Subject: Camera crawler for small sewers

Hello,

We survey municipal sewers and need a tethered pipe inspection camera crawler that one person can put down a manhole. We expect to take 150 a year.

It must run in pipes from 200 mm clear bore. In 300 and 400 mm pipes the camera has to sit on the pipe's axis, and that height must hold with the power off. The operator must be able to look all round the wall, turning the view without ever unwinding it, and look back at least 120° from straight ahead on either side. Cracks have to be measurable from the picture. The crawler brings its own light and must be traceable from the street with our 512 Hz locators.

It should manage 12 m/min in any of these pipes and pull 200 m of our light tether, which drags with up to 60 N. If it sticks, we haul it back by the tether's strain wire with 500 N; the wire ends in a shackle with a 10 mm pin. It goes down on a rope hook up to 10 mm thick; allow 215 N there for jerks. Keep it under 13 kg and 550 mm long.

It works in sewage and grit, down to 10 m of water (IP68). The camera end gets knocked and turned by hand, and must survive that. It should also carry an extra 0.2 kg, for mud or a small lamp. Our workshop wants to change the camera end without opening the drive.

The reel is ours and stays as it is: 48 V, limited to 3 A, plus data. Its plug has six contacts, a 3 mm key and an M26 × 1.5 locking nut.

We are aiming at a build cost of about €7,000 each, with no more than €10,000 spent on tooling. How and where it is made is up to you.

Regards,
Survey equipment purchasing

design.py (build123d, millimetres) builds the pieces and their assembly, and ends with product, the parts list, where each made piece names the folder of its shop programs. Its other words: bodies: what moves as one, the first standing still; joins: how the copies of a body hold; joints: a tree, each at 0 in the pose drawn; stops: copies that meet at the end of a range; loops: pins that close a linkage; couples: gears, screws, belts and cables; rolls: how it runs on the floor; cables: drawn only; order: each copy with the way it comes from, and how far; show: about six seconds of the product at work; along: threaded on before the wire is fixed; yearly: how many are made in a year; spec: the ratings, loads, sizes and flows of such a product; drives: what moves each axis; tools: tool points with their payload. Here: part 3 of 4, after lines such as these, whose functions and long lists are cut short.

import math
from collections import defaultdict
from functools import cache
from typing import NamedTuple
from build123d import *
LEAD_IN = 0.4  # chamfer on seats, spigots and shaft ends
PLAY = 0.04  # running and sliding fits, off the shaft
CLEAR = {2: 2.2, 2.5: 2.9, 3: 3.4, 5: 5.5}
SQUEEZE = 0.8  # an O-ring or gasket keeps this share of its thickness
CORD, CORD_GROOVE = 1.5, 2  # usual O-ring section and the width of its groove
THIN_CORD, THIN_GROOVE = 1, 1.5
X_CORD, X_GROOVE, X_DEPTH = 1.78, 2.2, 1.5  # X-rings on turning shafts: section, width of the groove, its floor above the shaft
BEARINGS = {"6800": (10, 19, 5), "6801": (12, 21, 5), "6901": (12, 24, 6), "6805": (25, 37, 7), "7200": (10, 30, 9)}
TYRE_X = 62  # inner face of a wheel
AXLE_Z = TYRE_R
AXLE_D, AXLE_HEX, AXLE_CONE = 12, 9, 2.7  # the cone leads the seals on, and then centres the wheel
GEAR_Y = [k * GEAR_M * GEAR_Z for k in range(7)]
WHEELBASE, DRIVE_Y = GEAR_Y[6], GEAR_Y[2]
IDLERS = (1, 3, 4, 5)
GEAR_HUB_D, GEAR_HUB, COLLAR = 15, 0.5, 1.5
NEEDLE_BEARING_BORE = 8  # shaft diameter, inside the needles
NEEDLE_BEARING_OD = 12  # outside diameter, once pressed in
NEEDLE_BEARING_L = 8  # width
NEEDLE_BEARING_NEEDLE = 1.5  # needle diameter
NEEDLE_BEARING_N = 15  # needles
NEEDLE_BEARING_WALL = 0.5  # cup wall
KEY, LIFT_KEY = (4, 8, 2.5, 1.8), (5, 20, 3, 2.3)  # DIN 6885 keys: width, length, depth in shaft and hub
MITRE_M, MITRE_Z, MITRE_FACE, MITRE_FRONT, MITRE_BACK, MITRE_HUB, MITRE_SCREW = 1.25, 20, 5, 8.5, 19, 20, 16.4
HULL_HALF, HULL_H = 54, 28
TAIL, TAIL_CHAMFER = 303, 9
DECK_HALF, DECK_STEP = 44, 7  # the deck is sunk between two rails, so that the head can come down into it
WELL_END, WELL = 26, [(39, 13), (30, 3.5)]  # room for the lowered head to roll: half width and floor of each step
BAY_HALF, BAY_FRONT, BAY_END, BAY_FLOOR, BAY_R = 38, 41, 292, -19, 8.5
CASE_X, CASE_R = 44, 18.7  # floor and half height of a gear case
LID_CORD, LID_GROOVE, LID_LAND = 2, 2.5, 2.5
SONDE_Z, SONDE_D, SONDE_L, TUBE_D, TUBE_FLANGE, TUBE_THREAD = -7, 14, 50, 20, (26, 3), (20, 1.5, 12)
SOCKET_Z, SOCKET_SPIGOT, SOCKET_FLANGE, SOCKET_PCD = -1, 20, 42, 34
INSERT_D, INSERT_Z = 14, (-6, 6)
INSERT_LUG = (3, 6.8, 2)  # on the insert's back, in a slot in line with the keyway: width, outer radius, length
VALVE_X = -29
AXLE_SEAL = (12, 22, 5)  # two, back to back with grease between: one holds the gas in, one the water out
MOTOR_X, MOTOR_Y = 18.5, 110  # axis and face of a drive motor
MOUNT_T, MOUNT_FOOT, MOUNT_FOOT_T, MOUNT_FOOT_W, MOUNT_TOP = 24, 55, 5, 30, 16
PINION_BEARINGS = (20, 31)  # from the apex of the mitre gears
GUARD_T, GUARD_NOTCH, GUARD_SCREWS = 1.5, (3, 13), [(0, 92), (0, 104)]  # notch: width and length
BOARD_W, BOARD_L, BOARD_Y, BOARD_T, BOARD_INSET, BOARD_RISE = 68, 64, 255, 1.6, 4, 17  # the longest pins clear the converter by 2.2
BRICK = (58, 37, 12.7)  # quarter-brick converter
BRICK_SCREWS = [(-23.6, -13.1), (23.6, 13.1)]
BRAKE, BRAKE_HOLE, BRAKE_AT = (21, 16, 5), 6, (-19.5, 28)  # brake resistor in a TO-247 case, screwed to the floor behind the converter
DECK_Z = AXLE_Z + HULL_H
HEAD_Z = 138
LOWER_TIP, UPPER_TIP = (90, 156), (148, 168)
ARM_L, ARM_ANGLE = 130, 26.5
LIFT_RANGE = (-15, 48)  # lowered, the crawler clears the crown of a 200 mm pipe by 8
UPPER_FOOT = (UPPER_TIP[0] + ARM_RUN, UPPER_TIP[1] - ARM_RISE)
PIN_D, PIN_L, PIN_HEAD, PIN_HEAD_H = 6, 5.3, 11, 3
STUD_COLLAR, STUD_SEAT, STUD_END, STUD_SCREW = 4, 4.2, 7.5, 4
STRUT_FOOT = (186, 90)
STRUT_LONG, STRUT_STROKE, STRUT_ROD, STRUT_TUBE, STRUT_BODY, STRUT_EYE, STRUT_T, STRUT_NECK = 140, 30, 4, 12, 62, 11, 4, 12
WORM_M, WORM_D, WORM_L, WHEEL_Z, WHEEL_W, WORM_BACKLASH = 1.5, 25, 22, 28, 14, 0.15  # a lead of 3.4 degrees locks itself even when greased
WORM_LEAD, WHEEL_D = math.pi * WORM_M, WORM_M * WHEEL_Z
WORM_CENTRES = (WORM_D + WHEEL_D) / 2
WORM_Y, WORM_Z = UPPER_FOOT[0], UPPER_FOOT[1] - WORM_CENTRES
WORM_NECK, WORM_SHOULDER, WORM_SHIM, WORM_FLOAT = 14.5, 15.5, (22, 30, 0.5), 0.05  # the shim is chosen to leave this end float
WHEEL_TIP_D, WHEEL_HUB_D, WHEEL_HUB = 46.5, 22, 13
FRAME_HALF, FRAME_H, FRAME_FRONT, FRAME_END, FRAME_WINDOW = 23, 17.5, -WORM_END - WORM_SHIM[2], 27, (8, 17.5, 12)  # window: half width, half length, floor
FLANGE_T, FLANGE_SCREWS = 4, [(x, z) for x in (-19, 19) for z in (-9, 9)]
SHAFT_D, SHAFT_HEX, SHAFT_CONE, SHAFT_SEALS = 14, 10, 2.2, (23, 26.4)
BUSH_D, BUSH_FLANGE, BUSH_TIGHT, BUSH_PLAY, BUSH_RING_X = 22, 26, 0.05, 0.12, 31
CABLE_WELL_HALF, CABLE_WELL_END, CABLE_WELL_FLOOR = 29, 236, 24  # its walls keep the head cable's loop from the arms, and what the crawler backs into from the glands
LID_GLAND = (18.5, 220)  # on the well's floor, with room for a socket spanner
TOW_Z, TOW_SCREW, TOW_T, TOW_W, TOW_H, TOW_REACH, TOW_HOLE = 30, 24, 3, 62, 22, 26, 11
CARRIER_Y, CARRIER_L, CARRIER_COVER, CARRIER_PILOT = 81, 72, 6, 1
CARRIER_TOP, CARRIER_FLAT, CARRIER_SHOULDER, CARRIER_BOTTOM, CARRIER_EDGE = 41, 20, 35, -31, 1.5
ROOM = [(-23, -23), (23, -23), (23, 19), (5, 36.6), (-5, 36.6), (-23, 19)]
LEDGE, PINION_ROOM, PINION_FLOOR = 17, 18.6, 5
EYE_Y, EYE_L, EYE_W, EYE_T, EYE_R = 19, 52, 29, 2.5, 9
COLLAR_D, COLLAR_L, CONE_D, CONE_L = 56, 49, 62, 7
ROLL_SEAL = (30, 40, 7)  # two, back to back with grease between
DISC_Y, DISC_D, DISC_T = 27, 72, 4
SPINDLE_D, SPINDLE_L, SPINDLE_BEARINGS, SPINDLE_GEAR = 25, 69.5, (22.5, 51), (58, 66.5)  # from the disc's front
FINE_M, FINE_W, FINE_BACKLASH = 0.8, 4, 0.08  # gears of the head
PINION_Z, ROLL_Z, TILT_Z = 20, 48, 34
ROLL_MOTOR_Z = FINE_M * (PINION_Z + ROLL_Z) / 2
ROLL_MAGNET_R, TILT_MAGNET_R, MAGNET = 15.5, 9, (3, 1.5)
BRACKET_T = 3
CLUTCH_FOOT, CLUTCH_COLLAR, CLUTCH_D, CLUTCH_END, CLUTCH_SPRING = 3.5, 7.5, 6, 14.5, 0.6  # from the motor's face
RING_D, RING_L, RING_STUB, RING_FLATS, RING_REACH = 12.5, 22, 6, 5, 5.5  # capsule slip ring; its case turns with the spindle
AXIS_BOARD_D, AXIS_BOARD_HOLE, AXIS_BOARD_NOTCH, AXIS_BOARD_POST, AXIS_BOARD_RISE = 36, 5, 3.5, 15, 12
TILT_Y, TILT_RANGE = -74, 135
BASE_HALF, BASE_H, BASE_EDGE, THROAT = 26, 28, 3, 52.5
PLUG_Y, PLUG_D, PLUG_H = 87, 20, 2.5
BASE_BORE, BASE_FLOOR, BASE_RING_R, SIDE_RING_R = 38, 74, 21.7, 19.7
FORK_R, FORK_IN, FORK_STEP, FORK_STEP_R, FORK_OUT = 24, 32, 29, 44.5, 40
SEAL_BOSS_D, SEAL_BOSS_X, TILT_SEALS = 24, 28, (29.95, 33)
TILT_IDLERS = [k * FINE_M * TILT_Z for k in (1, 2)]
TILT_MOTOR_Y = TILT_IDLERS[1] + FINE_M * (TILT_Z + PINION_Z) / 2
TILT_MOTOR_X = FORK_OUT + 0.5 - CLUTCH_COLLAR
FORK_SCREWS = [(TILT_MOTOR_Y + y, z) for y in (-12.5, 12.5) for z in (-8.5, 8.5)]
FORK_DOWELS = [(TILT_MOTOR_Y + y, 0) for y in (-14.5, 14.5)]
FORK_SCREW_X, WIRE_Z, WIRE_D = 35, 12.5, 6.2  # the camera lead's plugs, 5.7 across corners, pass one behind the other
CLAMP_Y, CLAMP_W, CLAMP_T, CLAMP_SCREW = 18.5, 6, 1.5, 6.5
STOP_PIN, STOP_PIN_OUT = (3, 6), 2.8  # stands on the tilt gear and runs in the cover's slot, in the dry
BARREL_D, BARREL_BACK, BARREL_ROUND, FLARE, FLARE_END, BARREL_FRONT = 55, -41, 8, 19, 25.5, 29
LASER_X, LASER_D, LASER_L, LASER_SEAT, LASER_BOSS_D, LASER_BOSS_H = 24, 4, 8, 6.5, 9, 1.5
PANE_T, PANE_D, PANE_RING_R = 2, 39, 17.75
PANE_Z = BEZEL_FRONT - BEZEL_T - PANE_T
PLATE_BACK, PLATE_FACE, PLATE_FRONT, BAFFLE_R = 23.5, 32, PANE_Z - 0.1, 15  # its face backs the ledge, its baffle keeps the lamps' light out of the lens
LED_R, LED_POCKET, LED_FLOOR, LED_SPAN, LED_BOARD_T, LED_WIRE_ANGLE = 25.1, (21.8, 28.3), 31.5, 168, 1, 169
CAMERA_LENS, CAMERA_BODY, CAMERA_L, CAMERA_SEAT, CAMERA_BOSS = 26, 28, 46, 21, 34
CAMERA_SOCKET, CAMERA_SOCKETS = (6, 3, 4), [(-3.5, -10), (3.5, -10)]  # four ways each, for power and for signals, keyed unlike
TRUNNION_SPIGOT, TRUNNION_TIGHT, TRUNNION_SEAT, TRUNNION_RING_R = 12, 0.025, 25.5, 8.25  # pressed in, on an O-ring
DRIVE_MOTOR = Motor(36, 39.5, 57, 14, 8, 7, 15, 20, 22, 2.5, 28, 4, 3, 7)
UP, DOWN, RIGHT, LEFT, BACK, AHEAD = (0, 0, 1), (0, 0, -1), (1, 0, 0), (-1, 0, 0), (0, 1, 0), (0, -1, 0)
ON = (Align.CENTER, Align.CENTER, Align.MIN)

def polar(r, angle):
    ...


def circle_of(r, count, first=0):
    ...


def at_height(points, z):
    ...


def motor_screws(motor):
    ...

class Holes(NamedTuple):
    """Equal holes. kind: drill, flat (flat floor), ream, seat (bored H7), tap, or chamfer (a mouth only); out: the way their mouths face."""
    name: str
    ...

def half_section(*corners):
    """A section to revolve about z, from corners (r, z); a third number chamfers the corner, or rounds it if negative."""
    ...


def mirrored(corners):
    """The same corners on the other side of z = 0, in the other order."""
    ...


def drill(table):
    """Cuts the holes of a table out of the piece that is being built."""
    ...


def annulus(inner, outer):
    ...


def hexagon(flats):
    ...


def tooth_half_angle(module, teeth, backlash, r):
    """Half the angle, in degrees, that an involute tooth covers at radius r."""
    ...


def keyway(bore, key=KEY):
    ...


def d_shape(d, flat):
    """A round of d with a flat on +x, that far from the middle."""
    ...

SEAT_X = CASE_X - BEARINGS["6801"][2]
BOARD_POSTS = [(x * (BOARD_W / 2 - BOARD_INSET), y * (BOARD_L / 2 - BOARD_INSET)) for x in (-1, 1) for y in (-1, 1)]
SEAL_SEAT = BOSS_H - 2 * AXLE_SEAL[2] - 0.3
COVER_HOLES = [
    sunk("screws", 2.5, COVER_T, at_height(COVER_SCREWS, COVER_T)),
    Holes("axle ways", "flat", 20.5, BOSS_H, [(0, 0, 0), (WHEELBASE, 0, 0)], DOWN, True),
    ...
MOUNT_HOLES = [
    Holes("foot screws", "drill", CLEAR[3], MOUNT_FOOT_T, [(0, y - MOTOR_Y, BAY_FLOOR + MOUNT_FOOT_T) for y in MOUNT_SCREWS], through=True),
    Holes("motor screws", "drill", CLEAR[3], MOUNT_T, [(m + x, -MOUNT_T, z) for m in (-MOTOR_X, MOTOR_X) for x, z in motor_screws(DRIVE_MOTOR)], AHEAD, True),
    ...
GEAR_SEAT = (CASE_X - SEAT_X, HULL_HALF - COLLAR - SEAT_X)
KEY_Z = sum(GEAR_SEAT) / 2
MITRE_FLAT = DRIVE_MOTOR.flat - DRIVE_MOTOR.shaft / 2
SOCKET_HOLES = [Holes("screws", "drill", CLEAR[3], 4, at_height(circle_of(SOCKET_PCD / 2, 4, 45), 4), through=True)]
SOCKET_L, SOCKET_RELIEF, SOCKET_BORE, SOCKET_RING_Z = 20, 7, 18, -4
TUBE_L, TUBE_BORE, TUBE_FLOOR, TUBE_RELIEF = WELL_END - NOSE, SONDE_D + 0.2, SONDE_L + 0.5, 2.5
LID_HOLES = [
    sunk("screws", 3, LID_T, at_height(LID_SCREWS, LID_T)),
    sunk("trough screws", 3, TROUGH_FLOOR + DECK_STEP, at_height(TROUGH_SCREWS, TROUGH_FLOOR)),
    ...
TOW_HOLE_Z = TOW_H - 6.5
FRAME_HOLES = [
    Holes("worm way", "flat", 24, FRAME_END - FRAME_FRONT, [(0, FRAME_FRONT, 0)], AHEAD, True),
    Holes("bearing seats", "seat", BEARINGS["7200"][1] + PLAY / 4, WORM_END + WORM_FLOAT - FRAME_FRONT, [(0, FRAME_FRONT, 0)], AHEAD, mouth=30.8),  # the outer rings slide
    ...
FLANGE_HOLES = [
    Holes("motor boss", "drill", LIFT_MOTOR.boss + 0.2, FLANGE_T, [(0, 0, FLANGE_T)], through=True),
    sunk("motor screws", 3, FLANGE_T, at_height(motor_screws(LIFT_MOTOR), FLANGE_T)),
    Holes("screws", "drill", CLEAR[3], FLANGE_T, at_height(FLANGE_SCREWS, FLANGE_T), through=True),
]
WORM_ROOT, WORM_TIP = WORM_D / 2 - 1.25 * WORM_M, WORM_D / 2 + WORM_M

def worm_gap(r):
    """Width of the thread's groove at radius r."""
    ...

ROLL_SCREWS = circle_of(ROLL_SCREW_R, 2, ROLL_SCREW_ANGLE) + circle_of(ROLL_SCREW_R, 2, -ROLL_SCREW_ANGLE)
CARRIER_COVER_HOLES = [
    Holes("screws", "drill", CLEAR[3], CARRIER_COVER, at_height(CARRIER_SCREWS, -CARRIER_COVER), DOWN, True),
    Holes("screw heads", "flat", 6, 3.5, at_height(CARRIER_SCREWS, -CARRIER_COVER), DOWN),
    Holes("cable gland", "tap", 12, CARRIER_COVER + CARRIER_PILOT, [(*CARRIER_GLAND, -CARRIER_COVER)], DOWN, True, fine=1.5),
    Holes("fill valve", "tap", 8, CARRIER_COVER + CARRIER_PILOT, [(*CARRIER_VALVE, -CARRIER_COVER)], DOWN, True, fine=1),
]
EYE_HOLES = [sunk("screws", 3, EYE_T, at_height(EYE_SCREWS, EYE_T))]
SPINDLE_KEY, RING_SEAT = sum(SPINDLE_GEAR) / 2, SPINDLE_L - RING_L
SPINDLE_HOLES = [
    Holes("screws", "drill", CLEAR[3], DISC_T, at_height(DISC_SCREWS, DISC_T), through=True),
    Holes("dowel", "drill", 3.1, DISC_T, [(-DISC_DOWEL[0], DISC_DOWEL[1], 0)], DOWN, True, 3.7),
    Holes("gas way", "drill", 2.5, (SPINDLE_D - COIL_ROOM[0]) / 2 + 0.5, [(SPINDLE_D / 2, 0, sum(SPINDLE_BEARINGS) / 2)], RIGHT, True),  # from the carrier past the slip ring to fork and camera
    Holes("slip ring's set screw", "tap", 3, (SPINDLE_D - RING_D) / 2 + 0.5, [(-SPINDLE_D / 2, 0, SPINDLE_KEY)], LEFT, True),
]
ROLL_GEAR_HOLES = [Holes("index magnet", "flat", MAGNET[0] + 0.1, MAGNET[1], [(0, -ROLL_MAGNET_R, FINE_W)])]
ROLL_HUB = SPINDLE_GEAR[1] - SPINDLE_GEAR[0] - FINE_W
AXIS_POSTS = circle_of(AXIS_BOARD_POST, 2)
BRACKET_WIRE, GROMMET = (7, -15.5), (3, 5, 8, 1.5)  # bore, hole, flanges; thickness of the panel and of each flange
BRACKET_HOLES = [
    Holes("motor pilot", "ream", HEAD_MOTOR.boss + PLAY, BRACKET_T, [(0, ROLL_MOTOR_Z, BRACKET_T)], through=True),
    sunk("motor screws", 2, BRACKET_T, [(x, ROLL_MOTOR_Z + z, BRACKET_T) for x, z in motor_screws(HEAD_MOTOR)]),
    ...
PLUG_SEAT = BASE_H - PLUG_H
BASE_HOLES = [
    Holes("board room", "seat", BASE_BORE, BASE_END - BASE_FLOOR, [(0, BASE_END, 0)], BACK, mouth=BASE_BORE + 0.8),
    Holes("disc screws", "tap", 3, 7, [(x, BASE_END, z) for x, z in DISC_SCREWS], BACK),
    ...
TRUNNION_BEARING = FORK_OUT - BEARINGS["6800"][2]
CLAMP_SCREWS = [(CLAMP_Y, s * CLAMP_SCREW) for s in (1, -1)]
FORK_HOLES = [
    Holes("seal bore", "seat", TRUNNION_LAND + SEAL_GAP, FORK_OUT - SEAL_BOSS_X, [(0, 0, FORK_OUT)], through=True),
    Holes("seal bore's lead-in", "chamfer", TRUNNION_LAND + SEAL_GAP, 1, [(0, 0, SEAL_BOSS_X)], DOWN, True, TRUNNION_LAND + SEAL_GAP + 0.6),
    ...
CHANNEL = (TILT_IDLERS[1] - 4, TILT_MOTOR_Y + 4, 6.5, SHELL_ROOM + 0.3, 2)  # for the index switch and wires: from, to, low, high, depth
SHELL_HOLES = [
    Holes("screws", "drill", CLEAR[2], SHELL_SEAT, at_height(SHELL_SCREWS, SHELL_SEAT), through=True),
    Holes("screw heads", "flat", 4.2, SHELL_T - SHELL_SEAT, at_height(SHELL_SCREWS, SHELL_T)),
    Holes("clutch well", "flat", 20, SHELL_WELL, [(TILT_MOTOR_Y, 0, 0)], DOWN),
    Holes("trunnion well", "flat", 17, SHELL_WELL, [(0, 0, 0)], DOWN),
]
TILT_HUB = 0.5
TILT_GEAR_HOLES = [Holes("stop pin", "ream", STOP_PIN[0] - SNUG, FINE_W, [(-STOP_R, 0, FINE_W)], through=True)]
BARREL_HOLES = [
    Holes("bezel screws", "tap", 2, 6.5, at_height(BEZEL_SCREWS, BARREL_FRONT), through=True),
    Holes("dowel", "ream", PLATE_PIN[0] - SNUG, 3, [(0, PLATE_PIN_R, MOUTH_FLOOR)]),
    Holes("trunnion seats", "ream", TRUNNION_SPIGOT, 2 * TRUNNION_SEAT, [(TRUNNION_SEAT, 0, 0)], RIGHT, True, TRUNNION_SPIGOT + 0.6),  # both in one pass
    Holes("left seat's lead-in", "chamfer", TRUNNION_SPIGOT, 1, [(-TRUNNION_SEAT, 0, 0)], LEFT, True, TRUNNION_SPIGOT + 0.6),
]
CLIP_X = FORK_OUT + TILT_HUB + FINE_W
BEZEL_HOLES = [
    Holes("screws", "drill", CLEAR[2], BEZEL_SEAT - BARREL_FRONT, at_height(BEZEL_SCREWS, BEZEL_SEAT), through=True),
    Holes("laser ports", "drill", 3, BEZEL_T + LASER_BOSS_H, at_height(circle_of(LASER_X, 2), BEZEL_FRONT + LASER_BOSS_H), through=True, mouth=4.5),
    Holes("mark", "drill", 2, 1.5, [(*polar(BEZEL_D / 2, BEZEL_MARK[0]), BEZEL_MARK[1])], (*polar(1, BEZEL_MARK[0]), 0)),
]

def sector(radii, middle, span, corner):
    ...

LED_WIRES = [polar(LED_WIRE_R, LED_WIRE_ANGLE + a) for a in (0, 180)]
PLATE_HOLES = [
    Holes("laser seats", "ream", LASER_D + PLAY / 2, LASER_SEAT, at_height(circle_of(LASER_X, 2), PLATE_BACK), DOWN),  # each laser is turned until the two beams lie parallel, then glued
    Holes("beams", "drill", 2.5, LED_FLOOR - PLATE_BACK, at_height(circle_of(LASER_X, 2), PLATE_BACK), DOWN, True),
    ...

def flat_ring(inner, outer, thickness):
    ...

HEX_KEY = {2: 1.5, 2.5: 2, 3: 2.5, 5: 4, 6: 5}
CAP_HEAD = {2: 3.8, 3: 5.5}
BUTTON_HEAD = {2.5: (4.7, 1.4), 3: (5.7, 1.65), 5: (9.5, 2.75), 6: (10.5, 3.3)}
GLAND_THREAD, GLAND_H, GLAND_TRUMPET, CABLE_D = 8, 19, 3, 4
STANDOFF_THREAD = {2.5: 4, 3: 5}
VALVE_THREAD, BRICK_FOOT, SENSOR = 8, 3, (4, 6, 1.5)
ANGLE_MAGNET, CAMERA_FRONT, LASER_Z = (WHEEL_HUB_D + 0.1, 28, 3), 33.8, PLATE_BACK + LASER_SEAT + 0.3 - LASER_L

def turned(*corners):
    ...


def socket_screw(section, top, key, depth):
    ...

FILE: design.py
def shank(d, length):
    return [(0, -length), (d / 2, -length, 0.12 * d)]


def make_cap_screw(d, length):
    r = CAP_HEAD[d] / 2
    return socket_screw(half_section(*shank(d, length), (d / 2, 0), (r, 0), (r, d, 0.08 * d), (0, d)), d, HEX_KEY[d], 0.55 * d)


def make_countersunk_screw(d, length):
    return socket_screw(half_section(*shank(d, length), (d / 2, -0.62 * d), (1.12 * d, 0), (0, 0)), 0, 0.65 * d, 0.4 * d)


def make_button_screw(d, length):
    head, h = BUTTON_HEAD[d]
    with BuildSketch(Plane.XZ) as section:
        with BuildLine():
            Polyline((0.22 * head, h), (0, h), (0, -length), (0.4 * d, -length), (d / 2, 0.1 * d - length), (d / 2, 0), (head / 2, 0), (head / 2, 0.15 * h))
            RadiusArc((0.22 * head, h), (head / 2, 0.15 * h), 0.55 * head)
        make_face()
    return socket_screw(section.sketch, h, 0.63 * d, 0.6 * h)


def make_set_screw(d, length):
    return socket_screw(half_section(*shank(d, length), (d / 2, 0), (0, 0)), 0, d / 2, d / 2)


def make_lock_nut():
    with BuildPart() as nut:
        extrude(hexagon(7), amount=3.2)
        revolve(half_section((0, 0), (3.3, 0), (3.3, 5, 0.5), (0, 5)), Axis.Z)
        Hole(STUD_SCREW / 2)
    return nut.part


def make_round_nut():
    with BuildPart() as nut:
        extrude(annulus(CLUTCH_D / 2, 4), amount=2)
        with Locations((0, 0, 1.2)):
            Box(8, 1, 0.8, align=ON, mode=Mode.SUBTRACT)
    return nut.part


def make_washer(bore, outside, thickness):
    return flat_ring(bore / 2, outside / 2, thickness)


def make_dowel(d, length):
    return turned((0, 0), (d / 2, 0, d / 10), (d / 2, length, d / 10), (0, length))


def make_key(key):
    with BuildPart() as bar:
        with BuildSketch():
            SlotOverall(key[1], key[0])
        extrude(amount=key[0])
    return bar.part


def make_circlip(groove, thickness, lug, width):
    r = groove / 2
    with BuildPart() as clip:
        with BuildSketch():
            with Locations((0, 0.2 * width)):
                Circle(r + 0.8 * width)
            add(sector((r, r + lug), 270, math.degrees(2.5 * lug / (r + lug / 2)), 0.3))
            Circle(r, mode=Mode.SUBTRACT)
            Rectangle(0.8 * lug, 2 * groove, align=(Align.CENTER, Align.MAX), mode=Mode.SUBTRACT)
            with Locations(*[polar(r + 0.55 * lug, 270 + s * math.degrees(0.85 * lug / (r + lug / 2))) for s in (1, -1)]):
                Circle(0.22 * lug, mode=Mode.SUBTRACT)
        extrude(amount=thickness)
    return clip.part


def make_disc_spring():
    """At its free height of 0.85; the nut presses it down to CLUTCH_SPRING, which sets the torque at which the pinion slips."""
    return turned((6.25, -0.1), (6.25, 0.4), (3.1, 0.75), (3.1, 0.25))


def make_standoff(d, flats, length):
    with BuildPart() as post:
        extrude(hexagon(flats), amount=length)
        revolve(half_section(*shank(d, STANDOFF_THREAD[d]), (d / 2, 0), (0, 0)), Axis.Z)
        with Locations((0, 0, length)):
            Hole(d / 2, 2 * d)
    return post.part


def race(size):
    bore, outside, _ = BEARINGS[size]
    return (bore + 0.32 * (outside - bore)) / 2


def make_inner_ring(size):
    bore, _, width = BEARINGS[size]
    return turned((bore / 2, 0, 0.3), (race(size), 0), (race(size), width), (bore / 2, width, 0.3))


def make_outer_ring(size):
    _, outside, width = BEARINGS[size]
    return turned((race(size) + 0.2, 0), (outside / 2, 0, 0.3), (outside / 2, width, 0.3), (race(size) + 0.2, width))


def slanted_race(gap):
    r, width = race("7200") + 1 + gap, BEARINGS["7200"][2]
    return [(r + 1.2, 0), (r + 1.2, width / 3), (r - 1.2, 2 * width / 3), (r - 1.2, width)]


def make_thrust_inner_ring():
    bore, _, width = BEARINGS["7200"]
    return turned((bore / 2, 0, 0.3), *slanted_race(0), (bore / 2, width, 0.3))


def make_thrust_outer_ring():
    _, outside, width = BEARINGS["7200"]
    return turned((outside / 2, 0, 0.3), (outside / 2, width, 0.3), *slanted_race(PLAY)[::-1])


def make_needle_bearing_cup():
    with BuildPart() as cup:
        Cylinder(NEEDLE_BEARING_OD / 2, NEEDLE_BEARING_L)
        fillet(cup.edges().filter_by(GeomType.CIRCLE), 0.8 * NEEDLE_BEARING_WALL)  # drawn and rolled over
        Cylinder(NEEDLE_BEARING_OD / 2 - NEEDLE_BEARING_WALL, NEEDLE_BEARING_L - 2 * NEEDLE_BEARING_WALL, mode=Mode.SUBTRACT)
        Cylinder(NEEDLE_BEARING_BORE / 2 + 0.2 * NEEDLE_BEARING_NEEDLE, NEEDLE_BEARING_L, mode=Mode.SUBTRACT)  # the lips keep the cage in
    return Pos(0, 0, NEEDLE_BEARING_L / 2) * cup.part


def make_needle_bearing_needles():
    middle, room = (NEEDLE_BEARING_BORE + NEEDLE_BEARING_NEEDLE) / 2, NEEDLE_BEARING_L - 2 * NEEDLE_BEARING_WALL
    with BuildPart() as needles:
        Cylinder(middle + 0.25 * NEEDLE_BEARING_NEEDLE, room - 0.2)  # the cage
        Cylinder(middle - 0.2 * NEEDLE_BEARING_NEEDLE, room, mode=Mode.SUBTRACT)
        with PolarLocations(middle, NEEDLE_BEARING_N):
            Cylinder(NEEDLE_BEARING_NEEDLE / 2 - 0.01, room - 0.4 * NEEDLE_BEARING_NEEDLE - 0.6)
    return Pos(0, 0, NEEDLE_BEARING_L / 2) * needles.part


def make_flanged_bush(bore, outside, length, flange):
    r = (bore + PLAY) / 2
    return turned((r, 1 - length), (outside / 2, 1 - length, 0.3), (outside / 2, 0), (flange / 2, 0), (flange / 2, 1), (r, 1, 0.3))


def make_lip_seal(shaft, outside, width):
    """Closed face on z = 0; the lip, under its garter spring, holds the pressure that comes from +z."""
    r, wall = shaft / 2, outside / 2
    return turned((r + 1, 0), (wall, 0, 0.4), (wall, width, 0.4), (wall - 1.3, width), (wall - 1.3, 1.5), (r + 2.1, 1.5), (r + 2.1, width - 2.6), (r + 2.8, width - 2),
                  (r + 2.1, width - 0.4), (r + 1.2, width - 0.4), (r, width - 1.6), (r + 1, 1.2))


def make_x_ring(shaft):
    """Four lobes, drawn unsqueezed in the middle of its groove."""
    lobe = X_CORD / 5
    with BuildPart() as ring:
        with BuildSketch(Plane.XZ):
            with Locations((shaft / 2 + X_DEPTH / 2, 0)):
                Rectangle(X_CORD - 2 * lobe, X_CORD - 2 * lobe)
                with GridLocations(X_CORD - 2 * lobe, X_CORD - 2 * lobe, 2, 2):
                    Circle(lobe)
        revolve(axis=Axis.Z)
    return ring.part


def make_o_ring(bore, cord):
    """Drawn round, and so into the faces that squeeze it."""
    with BuildPart() as ring:
        Torus((bore + cord) / 2, cord / 2)
    return ring.part

def make_laid_o_ring(outline, cord):
    """An O-ring as it lies in a shaped groove."""
    path = outline.faces()[0].outer_wire()
    with BuildPart() as ring:
        with BuildSketch(Plane(path @ 0, z_dir=path % 0)):
            Circle(cord / 2)
        sweep(path=path)
    return ring.part


def make_gear_motor(m):
    """Gearbox, motor and encoder behind the face on z = 0."""
    r, end = m.d / 2, -m.gear - m.can
    with BuildPart() as case:
        revolve(half_section((0, end), (r - 0.1, end, -0.03 * m.d), (r - 0.1, -m.gear), (r, -m.gear), (r, 0, 0.4), (m.boss / 2, 0), (m.boss / 2, m.boss_h),
                             (m.shaft / 2 + 0.1, m.boss_h), (m.shaft / 2 + 0.1, -m.deep), (0, -m.deep)), Axis.Z)
        if m.encoder:
            with Locations((0, 0, end - m.encoder)):
                Cylinder(0.45 * m.d, m.encoder, align=ON)
            with Locations((0, -0.2 * m.d, end - m.encoder)):
                Box(0.42 * m.d, 0.14 * m.d, m.d / 4 if m.d > 20 else 1)  # six-way plug
        else:
            with Locations((0, 0, end - 2)):
                Cylinder(0.16 * m.d, 2, align=ON)
            with Locations(*at_height(circle_of(0.33 * m.d, 2), end - 6)):
                Box(0.5, 2.5, 6, align=ON)  # terminals
        with Locations(*motor_screws(m)):
            Cylinder(m.screw / 2, 2 * m.deep, mode=Mode.SUBTRACT)
    return case.part


def make_motor_shaft(m):
    with BuildPart() as shaft:
        revolve(half_section((0, -m.deep), (m.shaft / 2, -m.deep), (m.shaft / 2, m.reach, 0.3), (0, m.reach)), Axis.Z)
        if m.cut:
            with Locations((m.flat, 0, m.reach - m.cut)):
                Box(m.shaft, m.shaft, m.cut, align=ON, mode=Mode.SUBTRACT)
    return shaft.part


def make_mitre_gear():
    """About the apex of its pitch cone, with a tooth, the bore's flat and the set screw on +x."""
    cone = MITRE_M * MITRE_Z / math.sqrt(2)
    inner = 1 - MITRE_FACE / cone

    def on_back_cone(h):
        return (cone + h) / math.sqrt(2), (cone - h) / math.sqrt(2)

    def gap_corner(h, side):
        r, z = on_back_cone(h)
        half = 180 / MITRE_Z - math.sqrt(2) * tooth_half_angle(MITRE_M, MITRE_Z * math.sqrt(2), 0.15, cone + h)
        return polar(r / z, 180 / MITRE_Z + side * half)

    tip, root = on_back_cone(MITRE_M), on_back_cone(-1.25 * MITRE_M)
    heights = [h * MITRE_M for h in (-1.25, -0.5, 0.3, 1.1)]
    corners = [gap_corner(h, -1) for h in heights] + [gap_corner(h, 1) for h in heights[::-1]]
    with BuildPart() as gap:
        for z in (inner * tip[1] - 1, root[1] + 1):
            with BuildSketch(Plane.XY.offset(z)):
                Polygon(*[(x * z, y * z) for x, y in corners], align=None)
        loft(ruled=True)
    with BuildPart() as gear:
        revolve(half_section((0, inner * root[1]), (inner * root[0], inner * root[1]), (inner * tip[0], inner * tip[1]), tip, (MITRE_HUB / 2, sum(tip) - MITRE_HUB / 2),
                             (MITRE_HUB / 2, MITRE_BACK), (0, MITRE_BACK)), Axis.Z)
        with PolarLocations(0, MITRE_Z):
            add(gap.part, mode=Mode.SUBTRACT)
        extrude(d_shape(DRIVE_MOTOR.shaft, MITRE_FLAT), amount=MITRE_BACK, dir=UP, mode=Mode.SUBTRACT)
        drill([Holes("set screw", "tap", 3, MITRE_HUB / 2, [(MITRE_HUB / 2, 0, MITRE_SCREW)], RIGHT, True)])
    return gear.part


def wheel_flank(height, side):
    """One flank of the gap that the worm leaves in its wheel, at a height above the middle plane, from the root outward."""
    slope, twist, crest = math.tan(math.radians(20)), WORM_LEAD / 2 / math.pi, math.sqrt((WORM_TIP + 0.25 * WORM_M) ** 2 - height**2)
    corners = []
    for reach in (crest - (crest - 10.4) * k / 3 for k in range(4)):  # from the worm's axis
        r = math.hypot(reach, height)
        along = side * (WORM_LEAD - worm_gap(r) + WORM_BACKLASH / 2) / 2 + twist * math.atan2(height, reach)
        touch = (reach - WORM_D / 2) / (side * slope * reach / r + twist * height / r**2)
        corners += [] if corners else [(WORM_CENTRES - reach, along)]
        corners.append(polar(math.hypot(WORM_CENTRES - reach, touch), math.degrees(math.atan2(touch, WORM_CENTRES - reach) + 2 * (along - touch) / WHEEL_D)))
    return corners


def make_worm_wheel():
    """Throated, so that each tooth bears on the worm along a line. A tooth and the keyway lie on +x."""
    with BuildPart() as gap:
        for height in (k * (WHEEL_W / 4 + 0.05) for k in range(-2, 3)):
            with BuildSketch(Plane.XY.offset(height)):
                Polygon(*wheel_flank(height, -1), *wheel_flank(height, 1)[::-1], align=None)
        loft()
    bore, hub, rim = (SHAFT_D + PLAY / 2) / 2, WHEEL_HUB_D / 2, WHEEL_TIP_D / 2
    upper = [(bore, WHEEL_HUB, LEAD_IN), (hub, WHEEL_HUB, LEAD_IN), (hub, WHEEL_W / 2), (rim, WHEEL_W / 2, 0.5)]
    with BuildPart() as wheel:
        revolve(half_section(*upper, *mirrored(upper)), Axis.Z)
        Torus(WORM_CENTRES, WORM_D / 2 - WORM_M, mode=Mode.SUBTRACT)
        with PolarLocations(0, WHEEL_Z, 180 / WHEEL_Z):
            add(gap.part, mode=Mode.SUBTRACT)
        extrude(keyway(SHAFT_D, LIFT_KEY), amount=WHEEL_HUB, both=True, mode=Mode.SUBTRACT)
    return wheel.part


def strut_eye():
    with BuildSketch() as eye:
        Circle(STRUT_EYE / 2)
        Rectangle(STRUT_NECK + 1, 0.6 * STRUT_EYE, align=(Align.MIN, Align.CENTER))
        Circle(PIN_D / 2 + 0.02, mode=Mode.SUBTRACT)
    return eye.sketch


def make_strut_tube():
    end, bore = STRUT_NECK + STRUT_BODY, STRUT_ROD / 2 + 0.03
    with BuildPart() as tube:
        extrude(strut_eye(), amount=STRUT_T / 2, both=True)
        add(turned((0, STRUT_NECK), (STRUT_TUBE / 2, STRUT_NECK, -2), (STRUT_TUBE / 2, end, -1), (bore, end), (bore, STRUT_NECK + 6), (0, STRUT_NECK + 6)), rotation=(0, 90, 0))
    return tube.part


def make_strut_rod():
    with BuildPart() as rod:
        extrude(strut_eye(), amount=STRUT_T / 2, both=True)
        with Locations(Plane.YZ.offset(STRUT_NECK)):
            Cylinder(3.3, 3, align=ON)
            Cylinder(STRUT_ROD / 2, STRUT_LONG - 2 * STRUT_NECK - STRUT_BODY + 10, align=ON)
    return rod.part


def make_gland():
    """Beyond the seal, a saddle with two screws takes the cable's pull, and a trumpet leads it into its bend."""
    bore, mouth, saddle = CABLE_D / 2 + 0.1, GLAND_H + GLAND_TRUMPET, GLAND_H - 3.5
    with BuildPart() as gland:
        revolve(half_section(*shank(12, GLAND_THREAD), (6, 8), (6.7, 8), (6.7, GLAND_H - 1, 0.5), (4.5, GLAND_H - 1), (6.5, mouth), (bore, mouth, -GLAND_TRUMPET), (bore, GLAND_H - 1), (0, GLAND_H - 1)), Axis.Z)
        for z, h in ((0, 4.6), (5.6, 6.5)):
            extrude(Pos(0, 0, z) * hexagon(14), amount=h)
        with Locations((0, 0, saddle)):
            Box(14, 0.8, 4, mode=Mode.SUBTRACT)
        with Locations(*[(s * 4.6, 0, saddle) for s in (1, -1)]):
            Cylinder(1.6, 11, rotation=(90, 0, 0))
        Hole(bore)
    return gland.part


def make_grommet():
    bore, hole, flange, t = GROMMET
    return turned((bore / 2, -t), (flange / 2, -t, -0.6), (flange / 2, 0), (hole / 2, 0), (hole / 2, t), (flange / 2, t), (flange / 2, 2 * t, -0.6), (bore / 2, 2 * t))


def make_fill_valve():
    with BuildPart() as valve:
        revolve(half_section(*shank(8, VALVE_THREAD), (4, 7), (4.8, 7), (4.8, 18, -1.5), (0, 18)), Axis.Z)
        extrude(hexagon(11), amount=5)
    return valve.part


def make_tether_insert():
    width, r, length = INSERT_LUG
    with BuildPart() as insert:
        with Locations((0, 0, INSERT_Z[0])):
            Cylinder(INSERT_D / 2 - 0.05, INSERT_Z[1] - INSERT_Z[0], align=ON)
        with Locations((0, r, INSERT_Z[0])):
            Box(width - PLAY, 2, length, align=(Align.CENTER, Align.MAX, Align.MAX))
        with Locations(*at_height(circle_of(4, 6), INSERT_Z[1])):
            Cylinder(0.75, 8, align=ON)
    return insert.part


def make_converter():
    with BuildPart() as brick:
        Box(*BRICK, align=ON)
        fillet(brick.edges().filter_by(Axis.Z), 2)
        with Locations(*at_height(BRICK_SCREWS, BRICK[2])):
            CounterBoreHole(CLEAR[3] / 2, 3.5, BRICK[2] - BRICK_FOOT)
    return brick.part


def make_brake_resistor():
    with BuildPart() as resistor:
        with Locations((-BRAKE_HOLE, 0)):
            Box(*BRAKE, align=(Align.MIN, Align.CENTER, Align.MIN))
        Hole(CLEAR[3] / 2)
    return resistor.part


def make_block(length, width, height):
    with BuildPart() as block:
        Box(length, width, height, align=ON)
        chamfer(block.edges().group_by(Axis.Z)[-1], height / 5)
    return block.part


def make_ring_case():
    bore = RING_STUB / 2 + 0.1
    return turned((0, 0), (RING_D / 2, 0, 0.3), (RING_D / 2, RING_L, 0.3), (bore, RING_L), (bore, 6), (0, 6))


def make_ring_stub():
    with BuildPart() as stub:
        revolve(half_section((0, 6), (RING_STUB / 2, 6), (RING_STUB / 2, RING_L + RING_REACH, 0.8), (0, RING_L + RING_REACH)), Axis.Z)
        with Locations(*[(s * RING_FLATS, 0, RING_L + 0.5) for s in (1, -1)]):
            Box(RING_FLATS, RING_STUB, RING_REACH, align=ON, mode=Mode.SUBTRACT)
    return stub.part


def make_camera():
    r = CAMERA_LENS / 2
    with BuildPart() as camera:
        with Locations((0, 0, CAMERA_SEAT - CAMERA_L)):
            Box(CAMERA_BODY, CAMERA_BODY, CAMERA_L, align=ON)
        fillet(camera.edges().filter_by(Axis.Z), 2)
        with Locations(*at_height(CAMERA_SOCKETS, CAMERA_SEAT - CAMERA_L - CAMERA_SOCKET[2])):
            Box(*CAMERA_SOCKET, align=ON)
        rings = [corner for k in range(4) for corner in ((r - 1.2 - 0.7 * k, CAMERA_FRONT - 0.6 * k), (r - 1.2 - 0.7 * k, CAMERA_FRONT - 0.6 * (k + 1)))]  # stepped against stray light
        revolve(half_section((0, CAMERA_SEAT), (r, CAMERA_SEAT), (r, CAMERA_FRONT, 0.3), *rings, (r - 4, rings[-1][1]), (r - 4, CAMERA_FRONT - 5), (0, CAMERA_FRONT - 5)), Axis.Z)
    return camera.part


def make_window():
    return turned((0, 0), (PANE_D / 2, 0, 0.2), (PANE_D / 2, PANE_T, 0.2), (0, PANE_T))


def make_lens():
    r, foot = CAMERA_LENS / 2 - 4, CAMERA_FRONT - 5
    with BuildPart() as lens:
        with BuildSketch(Plane.XZ):
            with BuildLine():
                Polyline((0, foot + 4), (0, foot), (r, foot), (r, foot + 2))
                TangentArc((0, foot + 4), (r, foot + 2), tangent=(1, 0))
            make_face()
        revolve(axis=Axis.Z)
    return lens.part


# ---------------------------------------------------------------- where each copy sits, and the order of assembly

PLACES, BODIES, JOINS, ORDER, JOINTS, COUPLES, LOOPS = defaultdict(list), defaultdict(list, hull=[]), [], [], [], [], []
SIDES = {1: "right", -1: "left"}


def at(point, z_dir=UP, x_dir=None):
    return Plane(origin=point, x_dir=x_dir, z_dir=z_dir).location


def across(s, x, y, z, turn=0):
    """On side s, facing outward; its x points backward, raised by turn."""
    return at((s * x, y, z), (s, 0, 0), BACK) * Rot(0, 0, s * turn)


def raised(place, z, turn=0):
    return place * Pos(0, 0, z) * Rot(0, 0, turn)


def on_holes(place, holes, z=0):
    return [raised(place * at(spot, holes.out), z) for spot in holes.spots]


def named(table, name):
    return [h for h in table if h.name == name]


def facing(place):
    return tuple(round(c, 6) for c in place.z_axis.direction)


def fit(piece, places, body="hull", *joins):
    """Notes copies of a piece, the body that they move with and their joins (kind, copies); gives their names."""
    names = []
    for place in places if isinstance(places, list) else [places]:
        PLACES[piece].append(place)
        names.append(f"{piece}-{len(PLACES[piece])}")
    BODIES[body] += names
    JOINS.extend([name, other, kind] for kind, others in joins for other in others for name in names)
    return names


def put(copies, way=None, travel=80):
    return {"put": copies, "from": list(way), "travel": travel} if way else {"put": copies}


def push(piece, places, body="hull", *joins, travel=80):
    """The step that brings copies in along their own axis."""
    return put(fit(piece, places, body, *joins), facing(places[0] if isinstance(places, list) else places), travel)


def spring_on(copies):
    return {"put": copies, "in_place": "opened"}


def group(name, *steps):
    ORDER.append({"group": name, "steps": list(steps)})
    return [f"@{name}"]


def bearing(size, place, fixed, housing, turning):
    return fit(f"Bearing {size} outer ring", place, fixed, ("press", housing)) + fit(f"Bearing {size} inner ring", place, turning)


def seal_pair(piece, middle, body, housing):
    """Two lip seals back to back, pressed in from the side that the place faces."""
    return [put(fit(piece, place, body, ("press", housing)), facing(middle)) for place in (middle * Rot(180, 0, 0), middle)]


def face_ring(piece, face, body, cord=CORD):
    """An O-ring in a groove under the face that the place's z leaves."""
    return push(piece, raised(face, cord / 2 - cord * SQUEEZE), body)


def key_on(place, shaft_d, z, body, piece="Key", key=KEY):
    return push(piece, place * at((shaft_d / 2 - key[2], 0, z), RIGHT, UP), body, travel=20)


def hinge(name, on, moves, point, axis, span=None):
    JOINTS.append({"name": name, "type": "hinge", "on": on, "moves": moves, "at": list(point), "axis": list(axis), **({"range": list(span)} if span else {})})


def mesh_with(follows, drive, ratio, wheel, driver):
    COUPLES.append({"follows": follows, "drive": drive, "ratio": ratio, "between": wheel + driver})


HULL = at((0, 0, AXLE_Z))
hull = fit("Hull", HULL)
AXLES, DRIVE_GEARS, MOTORS = {}, {}, {}


def gear_case(s):
    """Shafts, gears and cover of one side."""
    side, out = SIDES[s], (s, 0, 0)
    names = [f"{side} {n}" for n in ("wheels", "idler 1", "drive shaft", "idler 2", "idler 3", "idler 4", "rear wheel")]
    face = across(s, HULL_HALF, 0, AXLE_Z)
    cover = fit("Gear cover", face)
    bearings, trains, cover_steps, gears = [], [], [], []
    for k, (y, body) in enumerate(zip(GEAR_Y, names)):
        hinge(body, "hull", body, (s * CASE_X, y, AXLE_Z), RIGHT)
        if k in IDLERS:
            place = across(s, CASE_X + GEAR_HUB, y, AXLE_Z, 0 if k % 2 else 90)
            gears.append(fit("Idler", place, body))
            bearings.append(push("Idler pin", across(s, BAY_HALF + 0.5, y, AXLE_Z), "hull", ("press", hull)))
            needles = fit("Idler bearing cup", raised(place, 0.5), body, ("press", gears[k])) + fit("Idler bearing needles", raised(place, 0.5))
            trains.append(put(group(body, put(gears[k]), put(needles, out)), out))
        else:
            seat, driven = across(s, SEAT_X, y, AXLE_Z, 90), y == DRIVE_Y
            shaft = fit("Drive shaft" if driven else "Axle", seat, body)
            gears.append(fit("Keyed gear", raised(seat, GEAR_SEAT[0] + GEAR_HUB), body))
            bearings.append(put(bearing("6801", seat, "hull", hull, body), out))
            trains.append(put(group(body, put(shaft), key_on(seat, AXLE_D, KEY_Z, body), put(gears[k], (-s, 0, 0))), out))
            cover_steps.append(put(bearing("6801" if driven else "6901", across(s, HULL_HALF, y, AXLE_Z), "hull", cover, body), (-s, 0, 0)))
            if not driven:
                AXLES[body] = across(s, TYRE_X, y, AXLE_Z, 90)
                cover_steps += seal_pair("Axle seal", across(s, HULL_HALF + SEAL_SEAT + AXLE_SEAL[2], y, AXLE_Z), "hull", cover)
        if k:
            mesh_with(body, names[k - 1], -1, gears[k], gears[k - 1])
    mitre = at((s * MOTOR_X, DRIVE_Y, AXLE_Z), out, UP)
    DRIVE_GEARS[s] = fit("Mitre gear", mitre, names[2])
    ring = put(fit("Cover O-ring", raised(face, CORD * SQUEEZE - CORD / 2)), (-s, 0, 0))
    return [*bearings, *trains, put(group(f"{side} gear cover", put(cover), *cover_steps, ring), out), push("Countersunk screw M2.5x12", on_holes(face, COVER_HOLES[0])),
            {"put": DRIVE_GEARS[s], "path": [[-s * 11, 0, 0], [0, 0, 80]]}, mitre_screw(mitre, MITRE_FLAT - PLAY / 2, names[2])]


def mitre_screw(mitre, flat, body):
    return push("Set screw M3x6", mitre * at((flat + 6, 0, MITRE_SCREW), RIGHT), body)


def drive_motors():
    place = at((0, MOTOR_Y, AXLE_Z))
    mount, steps, pinions = fit("Motor mount", place), [], []
    for s, side in SIDES.items():
        body, face = f"{side} motor", at((s * MOTOR_X, MOTOR_Y, AXLE_Z), AHEAD, LEFT)
        mitre = at((s * MOTOR_X, DRIVE_Y, AXLE_Z), BACK, UP) * Rot(0, 0, 180 / MITRE_Z)
        MOTORS[side] = fit("Drive motor", face) + fit("Drive motor shaft", raised(face, 0, -90 - 180 / MITRE_Z), body)
        pinion, (front, rear) = fit("Mitre gear", mitre, body), (bearing("6801", raised(mitre, z), "hull", mount, body) for z in PINION_BEARINGS)
        steps += [put(rear, AHEAD), put(fit("Pinion shaft", mitre, body), AHEAD), put(front, AHEAD), put(MOTORS[side], BACK)]
        pinions += [put(pinion, AHEAD), mitre_screw(mitre, MITRE_FLAT - PLAY / 2, body)]
        hinge(body, "hull", body, (s * MOTOR_X, MOTOR_Y, AXLE_Z), BACK)
        mesh_with(body, f"{side} drive shaft", -s, pinion, DRIVE_GEARS[s])
    unit = group("drive motors", put(mount), *steps, push("Cap screw M3x30", on_holes(place, MOUNT_HOLES[1])), *pinions)
    return [{"put": unit, "path": [[0, 8, 0], [0, 0, 80]]}, push("Dowel 3x12", on_holes(place, MOUNT_HOLES[2], -MOUNT_FOOT_T - 4), "hull", ("press", mount)),
            push("Cap screw M3x10", on_holes(place, MOUNT_HOLES[0]))]


FLOOR_Z = AXLE_Z + BAY_FLOOR


def hull_fittings():
    floor, nose, tail = at((0, BOARD_Y, FLOOR_Z)), at((0, WELL_END, AXLE_Z + SONDE_Z), AHEAD), at((0, TAIL, AXLE_Z + SOCKET_Z), BACK, LEFT)
    socket, tube = fit("Tether socket", tail), fit("Sonde tube", nose)
    sonde = group("sonde", put(tube), put(fit("Sonde", raised(nose, TUBE_FLOOR - SONDE_L), "hull", ("glue", tube)), BACK))
    plug = group("tether socket", put(socket), push("Tether insert", tail, "hull", ("glue", socket)), spring_on(fit("O-ring 17.5x1.5", raised(tail, SOCKET_RING_Z))))
    return [
        face_ring("O-ring 20x1.5", nose, "hull"), put(sonde, AHEAD, 100),
        put(plug, BACK), push("Cap screw M3x10", on_holes(tail, SOCKET_HOLES[0])), push("Fill valve", at((VALVE_X, TAIL, AXLE_Z + SOCKET_Z), BACK, UP)),
        push("Desiccant", at((MOTOR_X, BAY_FRONT + 7, FLOOR_Z)), "hull", ("glue", hull)),
        push("Gear guard", raised(HULL, MOUNT_TOP)), push("Button screw M3x6", [HULL * Pos(x, y, MOUNT_TOP + GUARD_T) for x, y in GUARD_SCREWS]),
        push("Brake resistor", floor * Pos(*BRAKE_AT)), push("Cap screw M3x10", floor * Pos(*BRAKE_AT, BRAKE[2])),
        push("Converter", floor), push("Cap screw M3x8", [floor * Pos(x, y, BRICK_FOOT) for x, y in BRICK_SCREWS]),
        push("Standoff M3x17", [floor * Pos(x, y) for x, y in BOARD_POSTS]), {"put": fit("Main board", raised(floor, BOARD_RISE)), "path": [[0, 2.5, 0], [0, 0, 80]]},
        push("Button screw M3x6", [floor * Pos(x, y, BOARD_RISE + BOARD_T) for x, y in BOARD_POSTS])]


LIFT_TURN = 180 - ARM_ANGLE
MAGNET_X = ANGLE_MAGNET[2] - WHEEL_HUB
SENSOR_AT = (MAGNET_X - ANGLE_MAGNET[2] / 2, WORM_Y, WORM_Z + FRAME_H)


def lid_with_lift():
    deck, middle, axis = at((0, 0, DECK_Z)), at((0, WORM_Y, WORM_Z)), at((0, WORM_Y, WORM_Z), BACK, UP)
    lid, frame, worm = fit("Lid", deck), fit("Worm frame", middle), fit("Worm", axis, "worm")
    face = at((0, WORM_Y + FRAME_FRONT - FLANGE_T, WORM_Z), BACK, LEFT)
    MOTORS["lift"] = fit("Lift motor", face) + fit("Lift motor shaft", raised(face, 0, 90), "worm")
    motor = group("lift motor", put(fit("Motor flange", face)), put(MOTORS["lift"], AHEAD), push("Countersunk screw M3x8", on_holes(face, FLANGE_HOLES[1])))
    front, rear = (bearing("7200", raised(place, WORM_SHOULDER), "hull", [], "worm") for place in (axis * Rot(180, 0, 0), axis))  # face to face: each takes the thrust toward its end
    drive = group(
        "worm drive", put(frame), put(rear, AHEAD), put(worm, AHEAD), put(front, AHEAD), put(fit("Worm shim", raised(axis, FRAME_FRONT)), AHEAD), put(motor, AHEAD),
        push("Cap screw M3x10", [face * at((x, z, 0), DOWN) for x, z in FLANGE_SCREWS], travel=100),
        push("Dowel 3x8", on_holes(middle, FRAME_HOLES[-1], -4), "hull", ("press", frame)), push("Angle sensor", at(SENSOR_AT), "hull", ("glue", frame)))
    upright = across(1, 0, *UPPER_FOOT, 90)
    wheel, shaft = fit("Worm wheel", upright, "lift"), fit("Lift shaft", upright, "lift")
    magnet = fit("Angle magnet", raised(upright, MAGNET_X - ANGLE_MAGNET[2]), "lift", ("glue", wheel))
    hinge("lift", "hull", "lift", (0, *UPPER_FOOT), LEFT, LIFT_RANGE)
    hinge("worm", "hull", "worm", (0, WORM_Y, WORM_Z), BACK)
    mesh_with("worm", "lift", WHEEL_Z, worm, wheel)
    bushes = []
    for s, side in SIDES.items():
        place = across(s, 0, *UPPER_FOOT)
        bushes.append(put(group(f"{side} shaft bush", put(fit("Shaft bush", place, "hull", ("press", lid))), spring_on(fit("X-ring", [raised(place, x) for x in SHAFT_SEALS])),
                                spring_on(fit("O-ring 19.5x1.5", raised(place, BUSH_RING_X)))), (s, 0, 0)))
    unit = group(
        "lid", put(lid), put(group("worm wheel", put(wheel), put(magnet, LEFT)), DOWN), put(group("lift shaft", put(shaft), key_on(upright, SHAFT_D, 0, "lift", "Lift key", LIFT_KEY)), RIGHT, 100),
        *bushes, put(drive, DOWN), push("Cap screw M3x30", on_holes(middle, FRAME_HOLES[4], -FRAME_HOLES[4].depth)), push("Cable gland", at((*LID_GLAND, DECK_Z + CABLE_WELL_FLOOR), UP, BACK)),
        put(fit("Towing eye", at((0, TAIL, DECK_Z + TOW_Z - TOW_HOLE_Z))), BACK), push("Button screw M5x10", on_holes(deck, named(LID_HOLES, "towing screws")[0], TOW_T)))
    return [face_ring("Lid O-ring", raised(deck, -DECK_STEP), "hull", LID_CORD), put(unit, UP), push("Countersunk screw M3x10", on_holes(deck, LID_HOLES[0])),
            push("Countersunk screw M3x8", on_holes(deck, LID_HOLES[1]))]


def clutch(name, face, body):
    """A head motor, and the steps that put its slipping pinion on."""
    turn = raised(face, 0, 180 / PINION_Z)
    MOTORS[name] = fit("Head motor", face, body) + fit("Head motor shaft", turn, f"{name} motor")
    hub = fit("Clutch hub", turn, f"{name} motor", ("glue", MOTORS[name][1:]))
    pinion = fit("Pinion", raised(turn, CLUTCH_COLLAR), f"{name} motor")
    hinge(f"{name} motor", body, f"{name} motor", tuple(face.position), facing(face))
    return pinion, [put(hub, facing(face)), put(pinion, facing(face)), push("Clutch spring", raised(turn, CLUTCH_COLLAR + FINE_W), f"{name} motor"),
                    push("Clutch nut", raised(turn, CLUTCH_COLLAR + FINE_W + CLUTCH_SPRING), f"{name} motor", ("glue", hub))]


def axis_board(floor, body):
    return [push("Standoff M2.5x12", [floor * Pos(x, y) * Rot(0, 0, 90) for x, y in AXIS_POSTS], body), push("Axis board", raised(floor, AXIS_BOARD_RISE), body),
            push("Button screw M2.5x5", [floor * Pos(x, y, AXIS_BOARD_RISE + BOARD_T) for x, y in AXIS_POSTS], body)]


CAMERA = at((0, TILT_Y, HEAD_Z), AHEAD, RIGHT)


def camera_head():
    """Gives the empty barrel, and the steps that fill and close it once it hangs in the fork and the lead is through."""
    body = "camera"
    barrel, plate = fit("Barrel", CAMERA, body), fit("Lamp plate", CAMERA, body)
    steps = []
    for s, piece in ((1, "Drive trunnion"), (-1, "Cable trunnion")):
        place = across(s, 0, TILT_Y, HEAD_Z)
        steps += [face_ring("O-ring 15x1.5", raised(place, TRUNNION_SEAT), body), push(piece, place, body, ("press", barrel))]
    block = fit("Camera", CAMERA, body)
    block += fit("Camera lens", CAMERA, body, ("glue", block))  # one bought unit: its maker mounts the lens
    screws = [push("Set screw M3x4", on_holes(CAMERA, h), body) for h in named(PLATE_HOLES, "set screw")]
    insert = group("camera insert", put(plate), put(block, BACK), *screws, put(fit("Laser", [CAMERA * Pos(x, y, LASER_Z) for x, y in circle_of(LASER_X, 2)], body, ("glue", plate)), BACK),
                   put(fit("Wire sleeve", [CAMERA * Pos(x, y, PLATE_BACK) for x, y in LED_WIRES], body, ("glue", plate)), BACK), push("LED board", [raised(CAMERA, LED_FLOOR, turn) for turn in (0, 180)], body, ("glue", plate)))
    hung = group("barrel", put(barrel), *steps, push("Dowel 2.5x10", on_holes(CAMERA, BARREL_HOLES[1], -BARREL_HOLES[1].depth), body, ("press", barrel)))
    return hung, [put(insert, AHEAD), face_ring("O-ring 57x1.5", raised(CAMERA, BARREL_FRONT), body), push("LED cover", CAMERA, body), face_ring("O-ring 34x1.5", raised(CAMERA, PANE_Z), body),
                  push("Window", raised(CAMERA, PANE_Z), body), push("Bezel", CAMERA, body), push("Cap screw M2x10", on_holes(CAMERA, BEZEL_HOLES[0]), body)]


def cable_winder(place):
    """Clamp and drum of the camera lead, in the left arm."""
    return [], [push("Cable clamp", raised(place, FORK_OUT), "fork"), push("Cap screw M2x6", [place * Pos(y, z, FORK_OUT + CLAMP_T) for y, z in CLAMP_SCREWS], "fork"),
                push("Cable drum", raised(place, FORK_OUT + TILT_HUB), "camera")]


def tilt_drive(arm, place):
    """The gears in the right arm, from the motor's pinion to the trunnion."""
    pinion, clutch_steps = clutch("tilt", place * Pos(TILT_MOTOR_Y, 0, TILT_MOTOR_X), "fork")
    teeth = raised(place, FORK_OUT + TILT_HUB)
    gears, joints = [fit("Tilt gear", teeth, "camera")], ["head tilt", "tilt idler 1", "tilt idler 2"]
    for k, y in enumerate(TILT_IDLERS, 1):
        gears.append(fit("Tilt idler", teeth * Pos(y, 0) * Rot(0, 0, 90 * (k % 2)), joints[k]))
        hinge(joints[k], "fork", joints[k], (FORK_OUT, TILT_Y + y, HEAD_Z), RIGHT)
        mesh_with(joints[k], joints[k - 1], -1, gears[k], gears[k - 1])
    mesh_with("tilt motor", joints[2], -TILT_Z / PINION_Z, pinion, gears[2])
    magnet = fit("Index magnet", teeth * Pos(TILT_IDLERS[1], TILT_MAGNET_R), joints[2], ("glue", gears[2]))
    on_arm = [put(MOTORS["tilt"], LEFT), push("Countersunk screw M2x6", on_holes(place, named(FORK_HOLES, "motor screws")[0]), "fork"), *clutch_steps,
              push("Dowel 3x8", on_holes(place, named(FORK_HOLES, "idler pins")[0], -3.5), "fork", ("press", arm)),
              push("Index switch", place * Pos(TILT_IDLERS[1], TILT_MAGNET_R, FORK_OUT - CHANNEL[4]), "fork", ("glue", arm))]
    stopped = group("tilt gear", put(gears[0]), push("Stop pin", on_holes(teeth, TILT_GEAR_HOLES[0], STOP_PIN_OUT - STOP_PIN[1]), "camera", ("press", gears[0])))
    return on_arm, [put(stopped, RIGHT), put(gears[1], RIGHT), put(group("index idler", put(gears[2]), put(magnet, LEFT)), RIGHT)]

def fork_with_camera():
    body, middle = "fork", at((0, TILT_Y, HEAD_Z))
    hinge("head tilt", body, "camera", (0, TILT_Y, HEAD_Z), RIGHT, (-TILT_RANGE, TILT_RANGE))
    base, (barrel, camera) = fit("Fork base", middle, body), camera_head()
    steps, closing = [], []
    for s, side in SIDES.items():
        place, out = across(s, 0, TILT_Y, HEAD_Z), (s, 0, 0)
        arm = fit("Fork arm", place, body)
        on_arm, under_cover = tilt_drive(arm, place) if s > 0 else cable_winder(place)
        unit = group(f"{side} fork arm", put(arm), spring_on(fit("X-ring", [raised(place, x) for x in TILT_SEALS], body)),
                     put(bearing("6800", raised(place, TRUNNION_BEARING), body, arm, "camera"), out), *on_arm)
        steps += [push("Dowel 3x8", [place * Pos(y, z, BASE_HALF - 4) for y, z in FORK_DOWELS], body, ("press", base)), face_ring("O-ring 38x1.5", place * Pos(TILT_MOTOR_Y, 0, BASE_HALF), body),
                  put(unit, out), push("Cap screw M3x14", [place * Pos(y, z, FORK_SCREW_X) for y, z in FORK_SCREWS], body), *([put(barrel, LEFT, 100)] if s > 0 else [])]
        face = raised(place, FORK_OUT)
        cover = group(f"{side} arm cover", put(fit("Arm cover", face, body)), put(fit("Arm O-ring", raised(face, THIN_CORD * (SQUEEZE - 0.5)), body), (-s, 0, 0)))
        closing += [*under_cover, spring_on(fit("Circlip 10", raised(place, CLIP_X, 90), "camera")),
                    put(cover, out), push("Cap screw M2x6", on_holes(face, SHELL_HOLES[0]), body)]
    plug, dowel = at((0, TILT_Y + PLUG_Y, HEAD_Z + PLUG_SEAT)), named(BASE_HOLES, "disc dowel")[0]
    return group("fork", put(base), *steps, *closing, *axis_board(at((0, TILT_Y + BASE_FLOOR, HEAD_Z), BACK, DOWN), body), *camera, face_ring("O-ring 8x1.5", plug, body), push("Fill plug", plug, body),
                 push("Dowel 3x8", on_holes(middle, dowel, -dowel.depth), body, ("press", base)), face_ring("O-ring 42x1.5", at((0, DISC_Y, HEAD_Z), BACK), body))


BRACKET_Y = CARRIER_Y + LEDGE + BRACKET_T


def head():
    body, front = "carrier", at((0, CARRIER_Y, HEAD_Z))
    hinge("carrier", "lift", body, (0, *UPPER_TIP), RIGHT)
    hinge("head roll", body, "fork", (0, CARRIER_Y, HEAD_Z), BACK)
    disc, seat, rear = (at((0, y, HEAD_Z), BACK, LEFT) for y in (DISC_Y, CARRIER_Y, BRACKET_Y))
    fork, spindle, housing, carrier = fork_with_camera(), fit("Spindle", disc, "fork"), fit("Roll housing", seat, body), fit("Carrier", front, body)
    collar = group("roll housing", put(housing), *[put(bearing("6805", raised(disc, z), body, housing, "fork"), way) for z, way in zip(SPINDLE_BEARINGS, (AHEAD, BACK))],
                   *seal_pair("Roll seal", at((0, CARRIER_Y + ROLL_SEAL[2] + 0.3 - COLLAR_L, HEAD_Z), AHEAD), body, housing))
    teeth = raised(disc, SPINDLE_GEAR[0] + ROLL_HUB)
    gear = fit("Roll gear", teeth, "fork")
    slip_ring = fit("Slip ring", raised(disc, RING_SEAT), "fork") + fit("Slip ring rotor", raised(disc, RING_SEAT), body)
    rotor = group("roll joint", put(spindle), put(slip_ring, BACK), push("Set screw M3x6", disc * at((-RING_D / 2 - 6, 0, SPINDLE_KEY), LEFT), "fork"),
                  put(collar, BACK), key_on(disc, SPINDLE_D, SPINDLE_KEY, "fork"), put(gear, BACK), push("Index magnet", on_holes(teeth, ROLL_GEAR_HOLES[0], -MAGNET[1]), "fork", ("glue", gear)),
                  spring_on(fit("Circlip 25", raised(disc, SPINDLE_GEAR[1], 180), "fork")))
    plate = at((0, BRACKET_Y, HEAD_Z), AHEAD, RIGHT)
    bracket = fit("Roll bracket", plate, body)
    pinion, clutch_steps = clutch("roll", plate * Pos(0, ROLL_MOTOR_Z), body)
    mesh_with("roll motor", "head roll", ROLL_Z / PINION_Z, pinion, gear)
    drive = group("roll drive", put(bracket), put(fit("Grommet", plate * Pos(*BRACKET_WIRE), body), BACK), put(MOTORS["roll"], BACK), push("Countersunk screw M2x6", on_holes(plate, BRACKET_HOLES[1]), body), *clutch_steps,
                  push("Index switch", plate * Pos(0, -ROLL_MAGNET_R, BRACKET_T), body, ("glue", bracket)))
    back, top = at((0, CARRIER_Y + CARRIER_L, HEAD_Z), AHEAD, RIGHT), at((0, CARRIER_Y + EYE_Y, HEAD_Z + CARRIER_TOP))
    return group(
        "head", put(carrier), face_ring("O-ring 54x1.5", at((0, CARRIER_Y, HEAD_Z), AHEAD), body), put(rotor, AHEAD), put(drive, BACK, 100),
        push("Cap screw M3x25", [rear * Pos(x, y) for x, y in ROLL_SCREWS], body, travel=100), *axis_board(rear, body),
        put(fit("Desiccant", at((0, CARRIER_Y + CARRIER_L - 12, HEAD_Z + ROOM[0][1])), body, ("glue", carrier)), BACK),
        put(fit("Carrier O-ring", raised(back, CORD * SQUEEZE - CORD / 2), body), BACK), put(fit("Carrier cover", back, body), BACK),
        push("Cap screw M3x8", on_holes(back, CARRIER_COVER_HOLES[1], -CARRIER_COVER_HOLES[1].depth), body), push("Cable gland", on_holes(back, CARRIER_COVER_HOLES[2]), body),
        push("Fill valve", on_holes(back, CARRIER_COVER_HOLES[3]), body), push("Lowering eye", top, body), push("Countersunk screw M3x8", on_holes(top, EYE_HOLES[0]), body),
        put(fork, AHEAD),  # last on and first off: the slip ring's plug and four screws, which come in from the side between disc and carrier
        *[{"put": fit("Cap screw M3x10", place, "fork"), "path": [[0, 15, 0], [3 * place.position.X, 0, 0]]} for place in on_holes(disc, SPINDLE_HOLES[0])])


STRUT_TURN = math.degrees(math.atan2(LOWER_TIP[1] - STRUT_FOOT[1], LOWER_TIP[0] - STRUT_FOOT[0]))
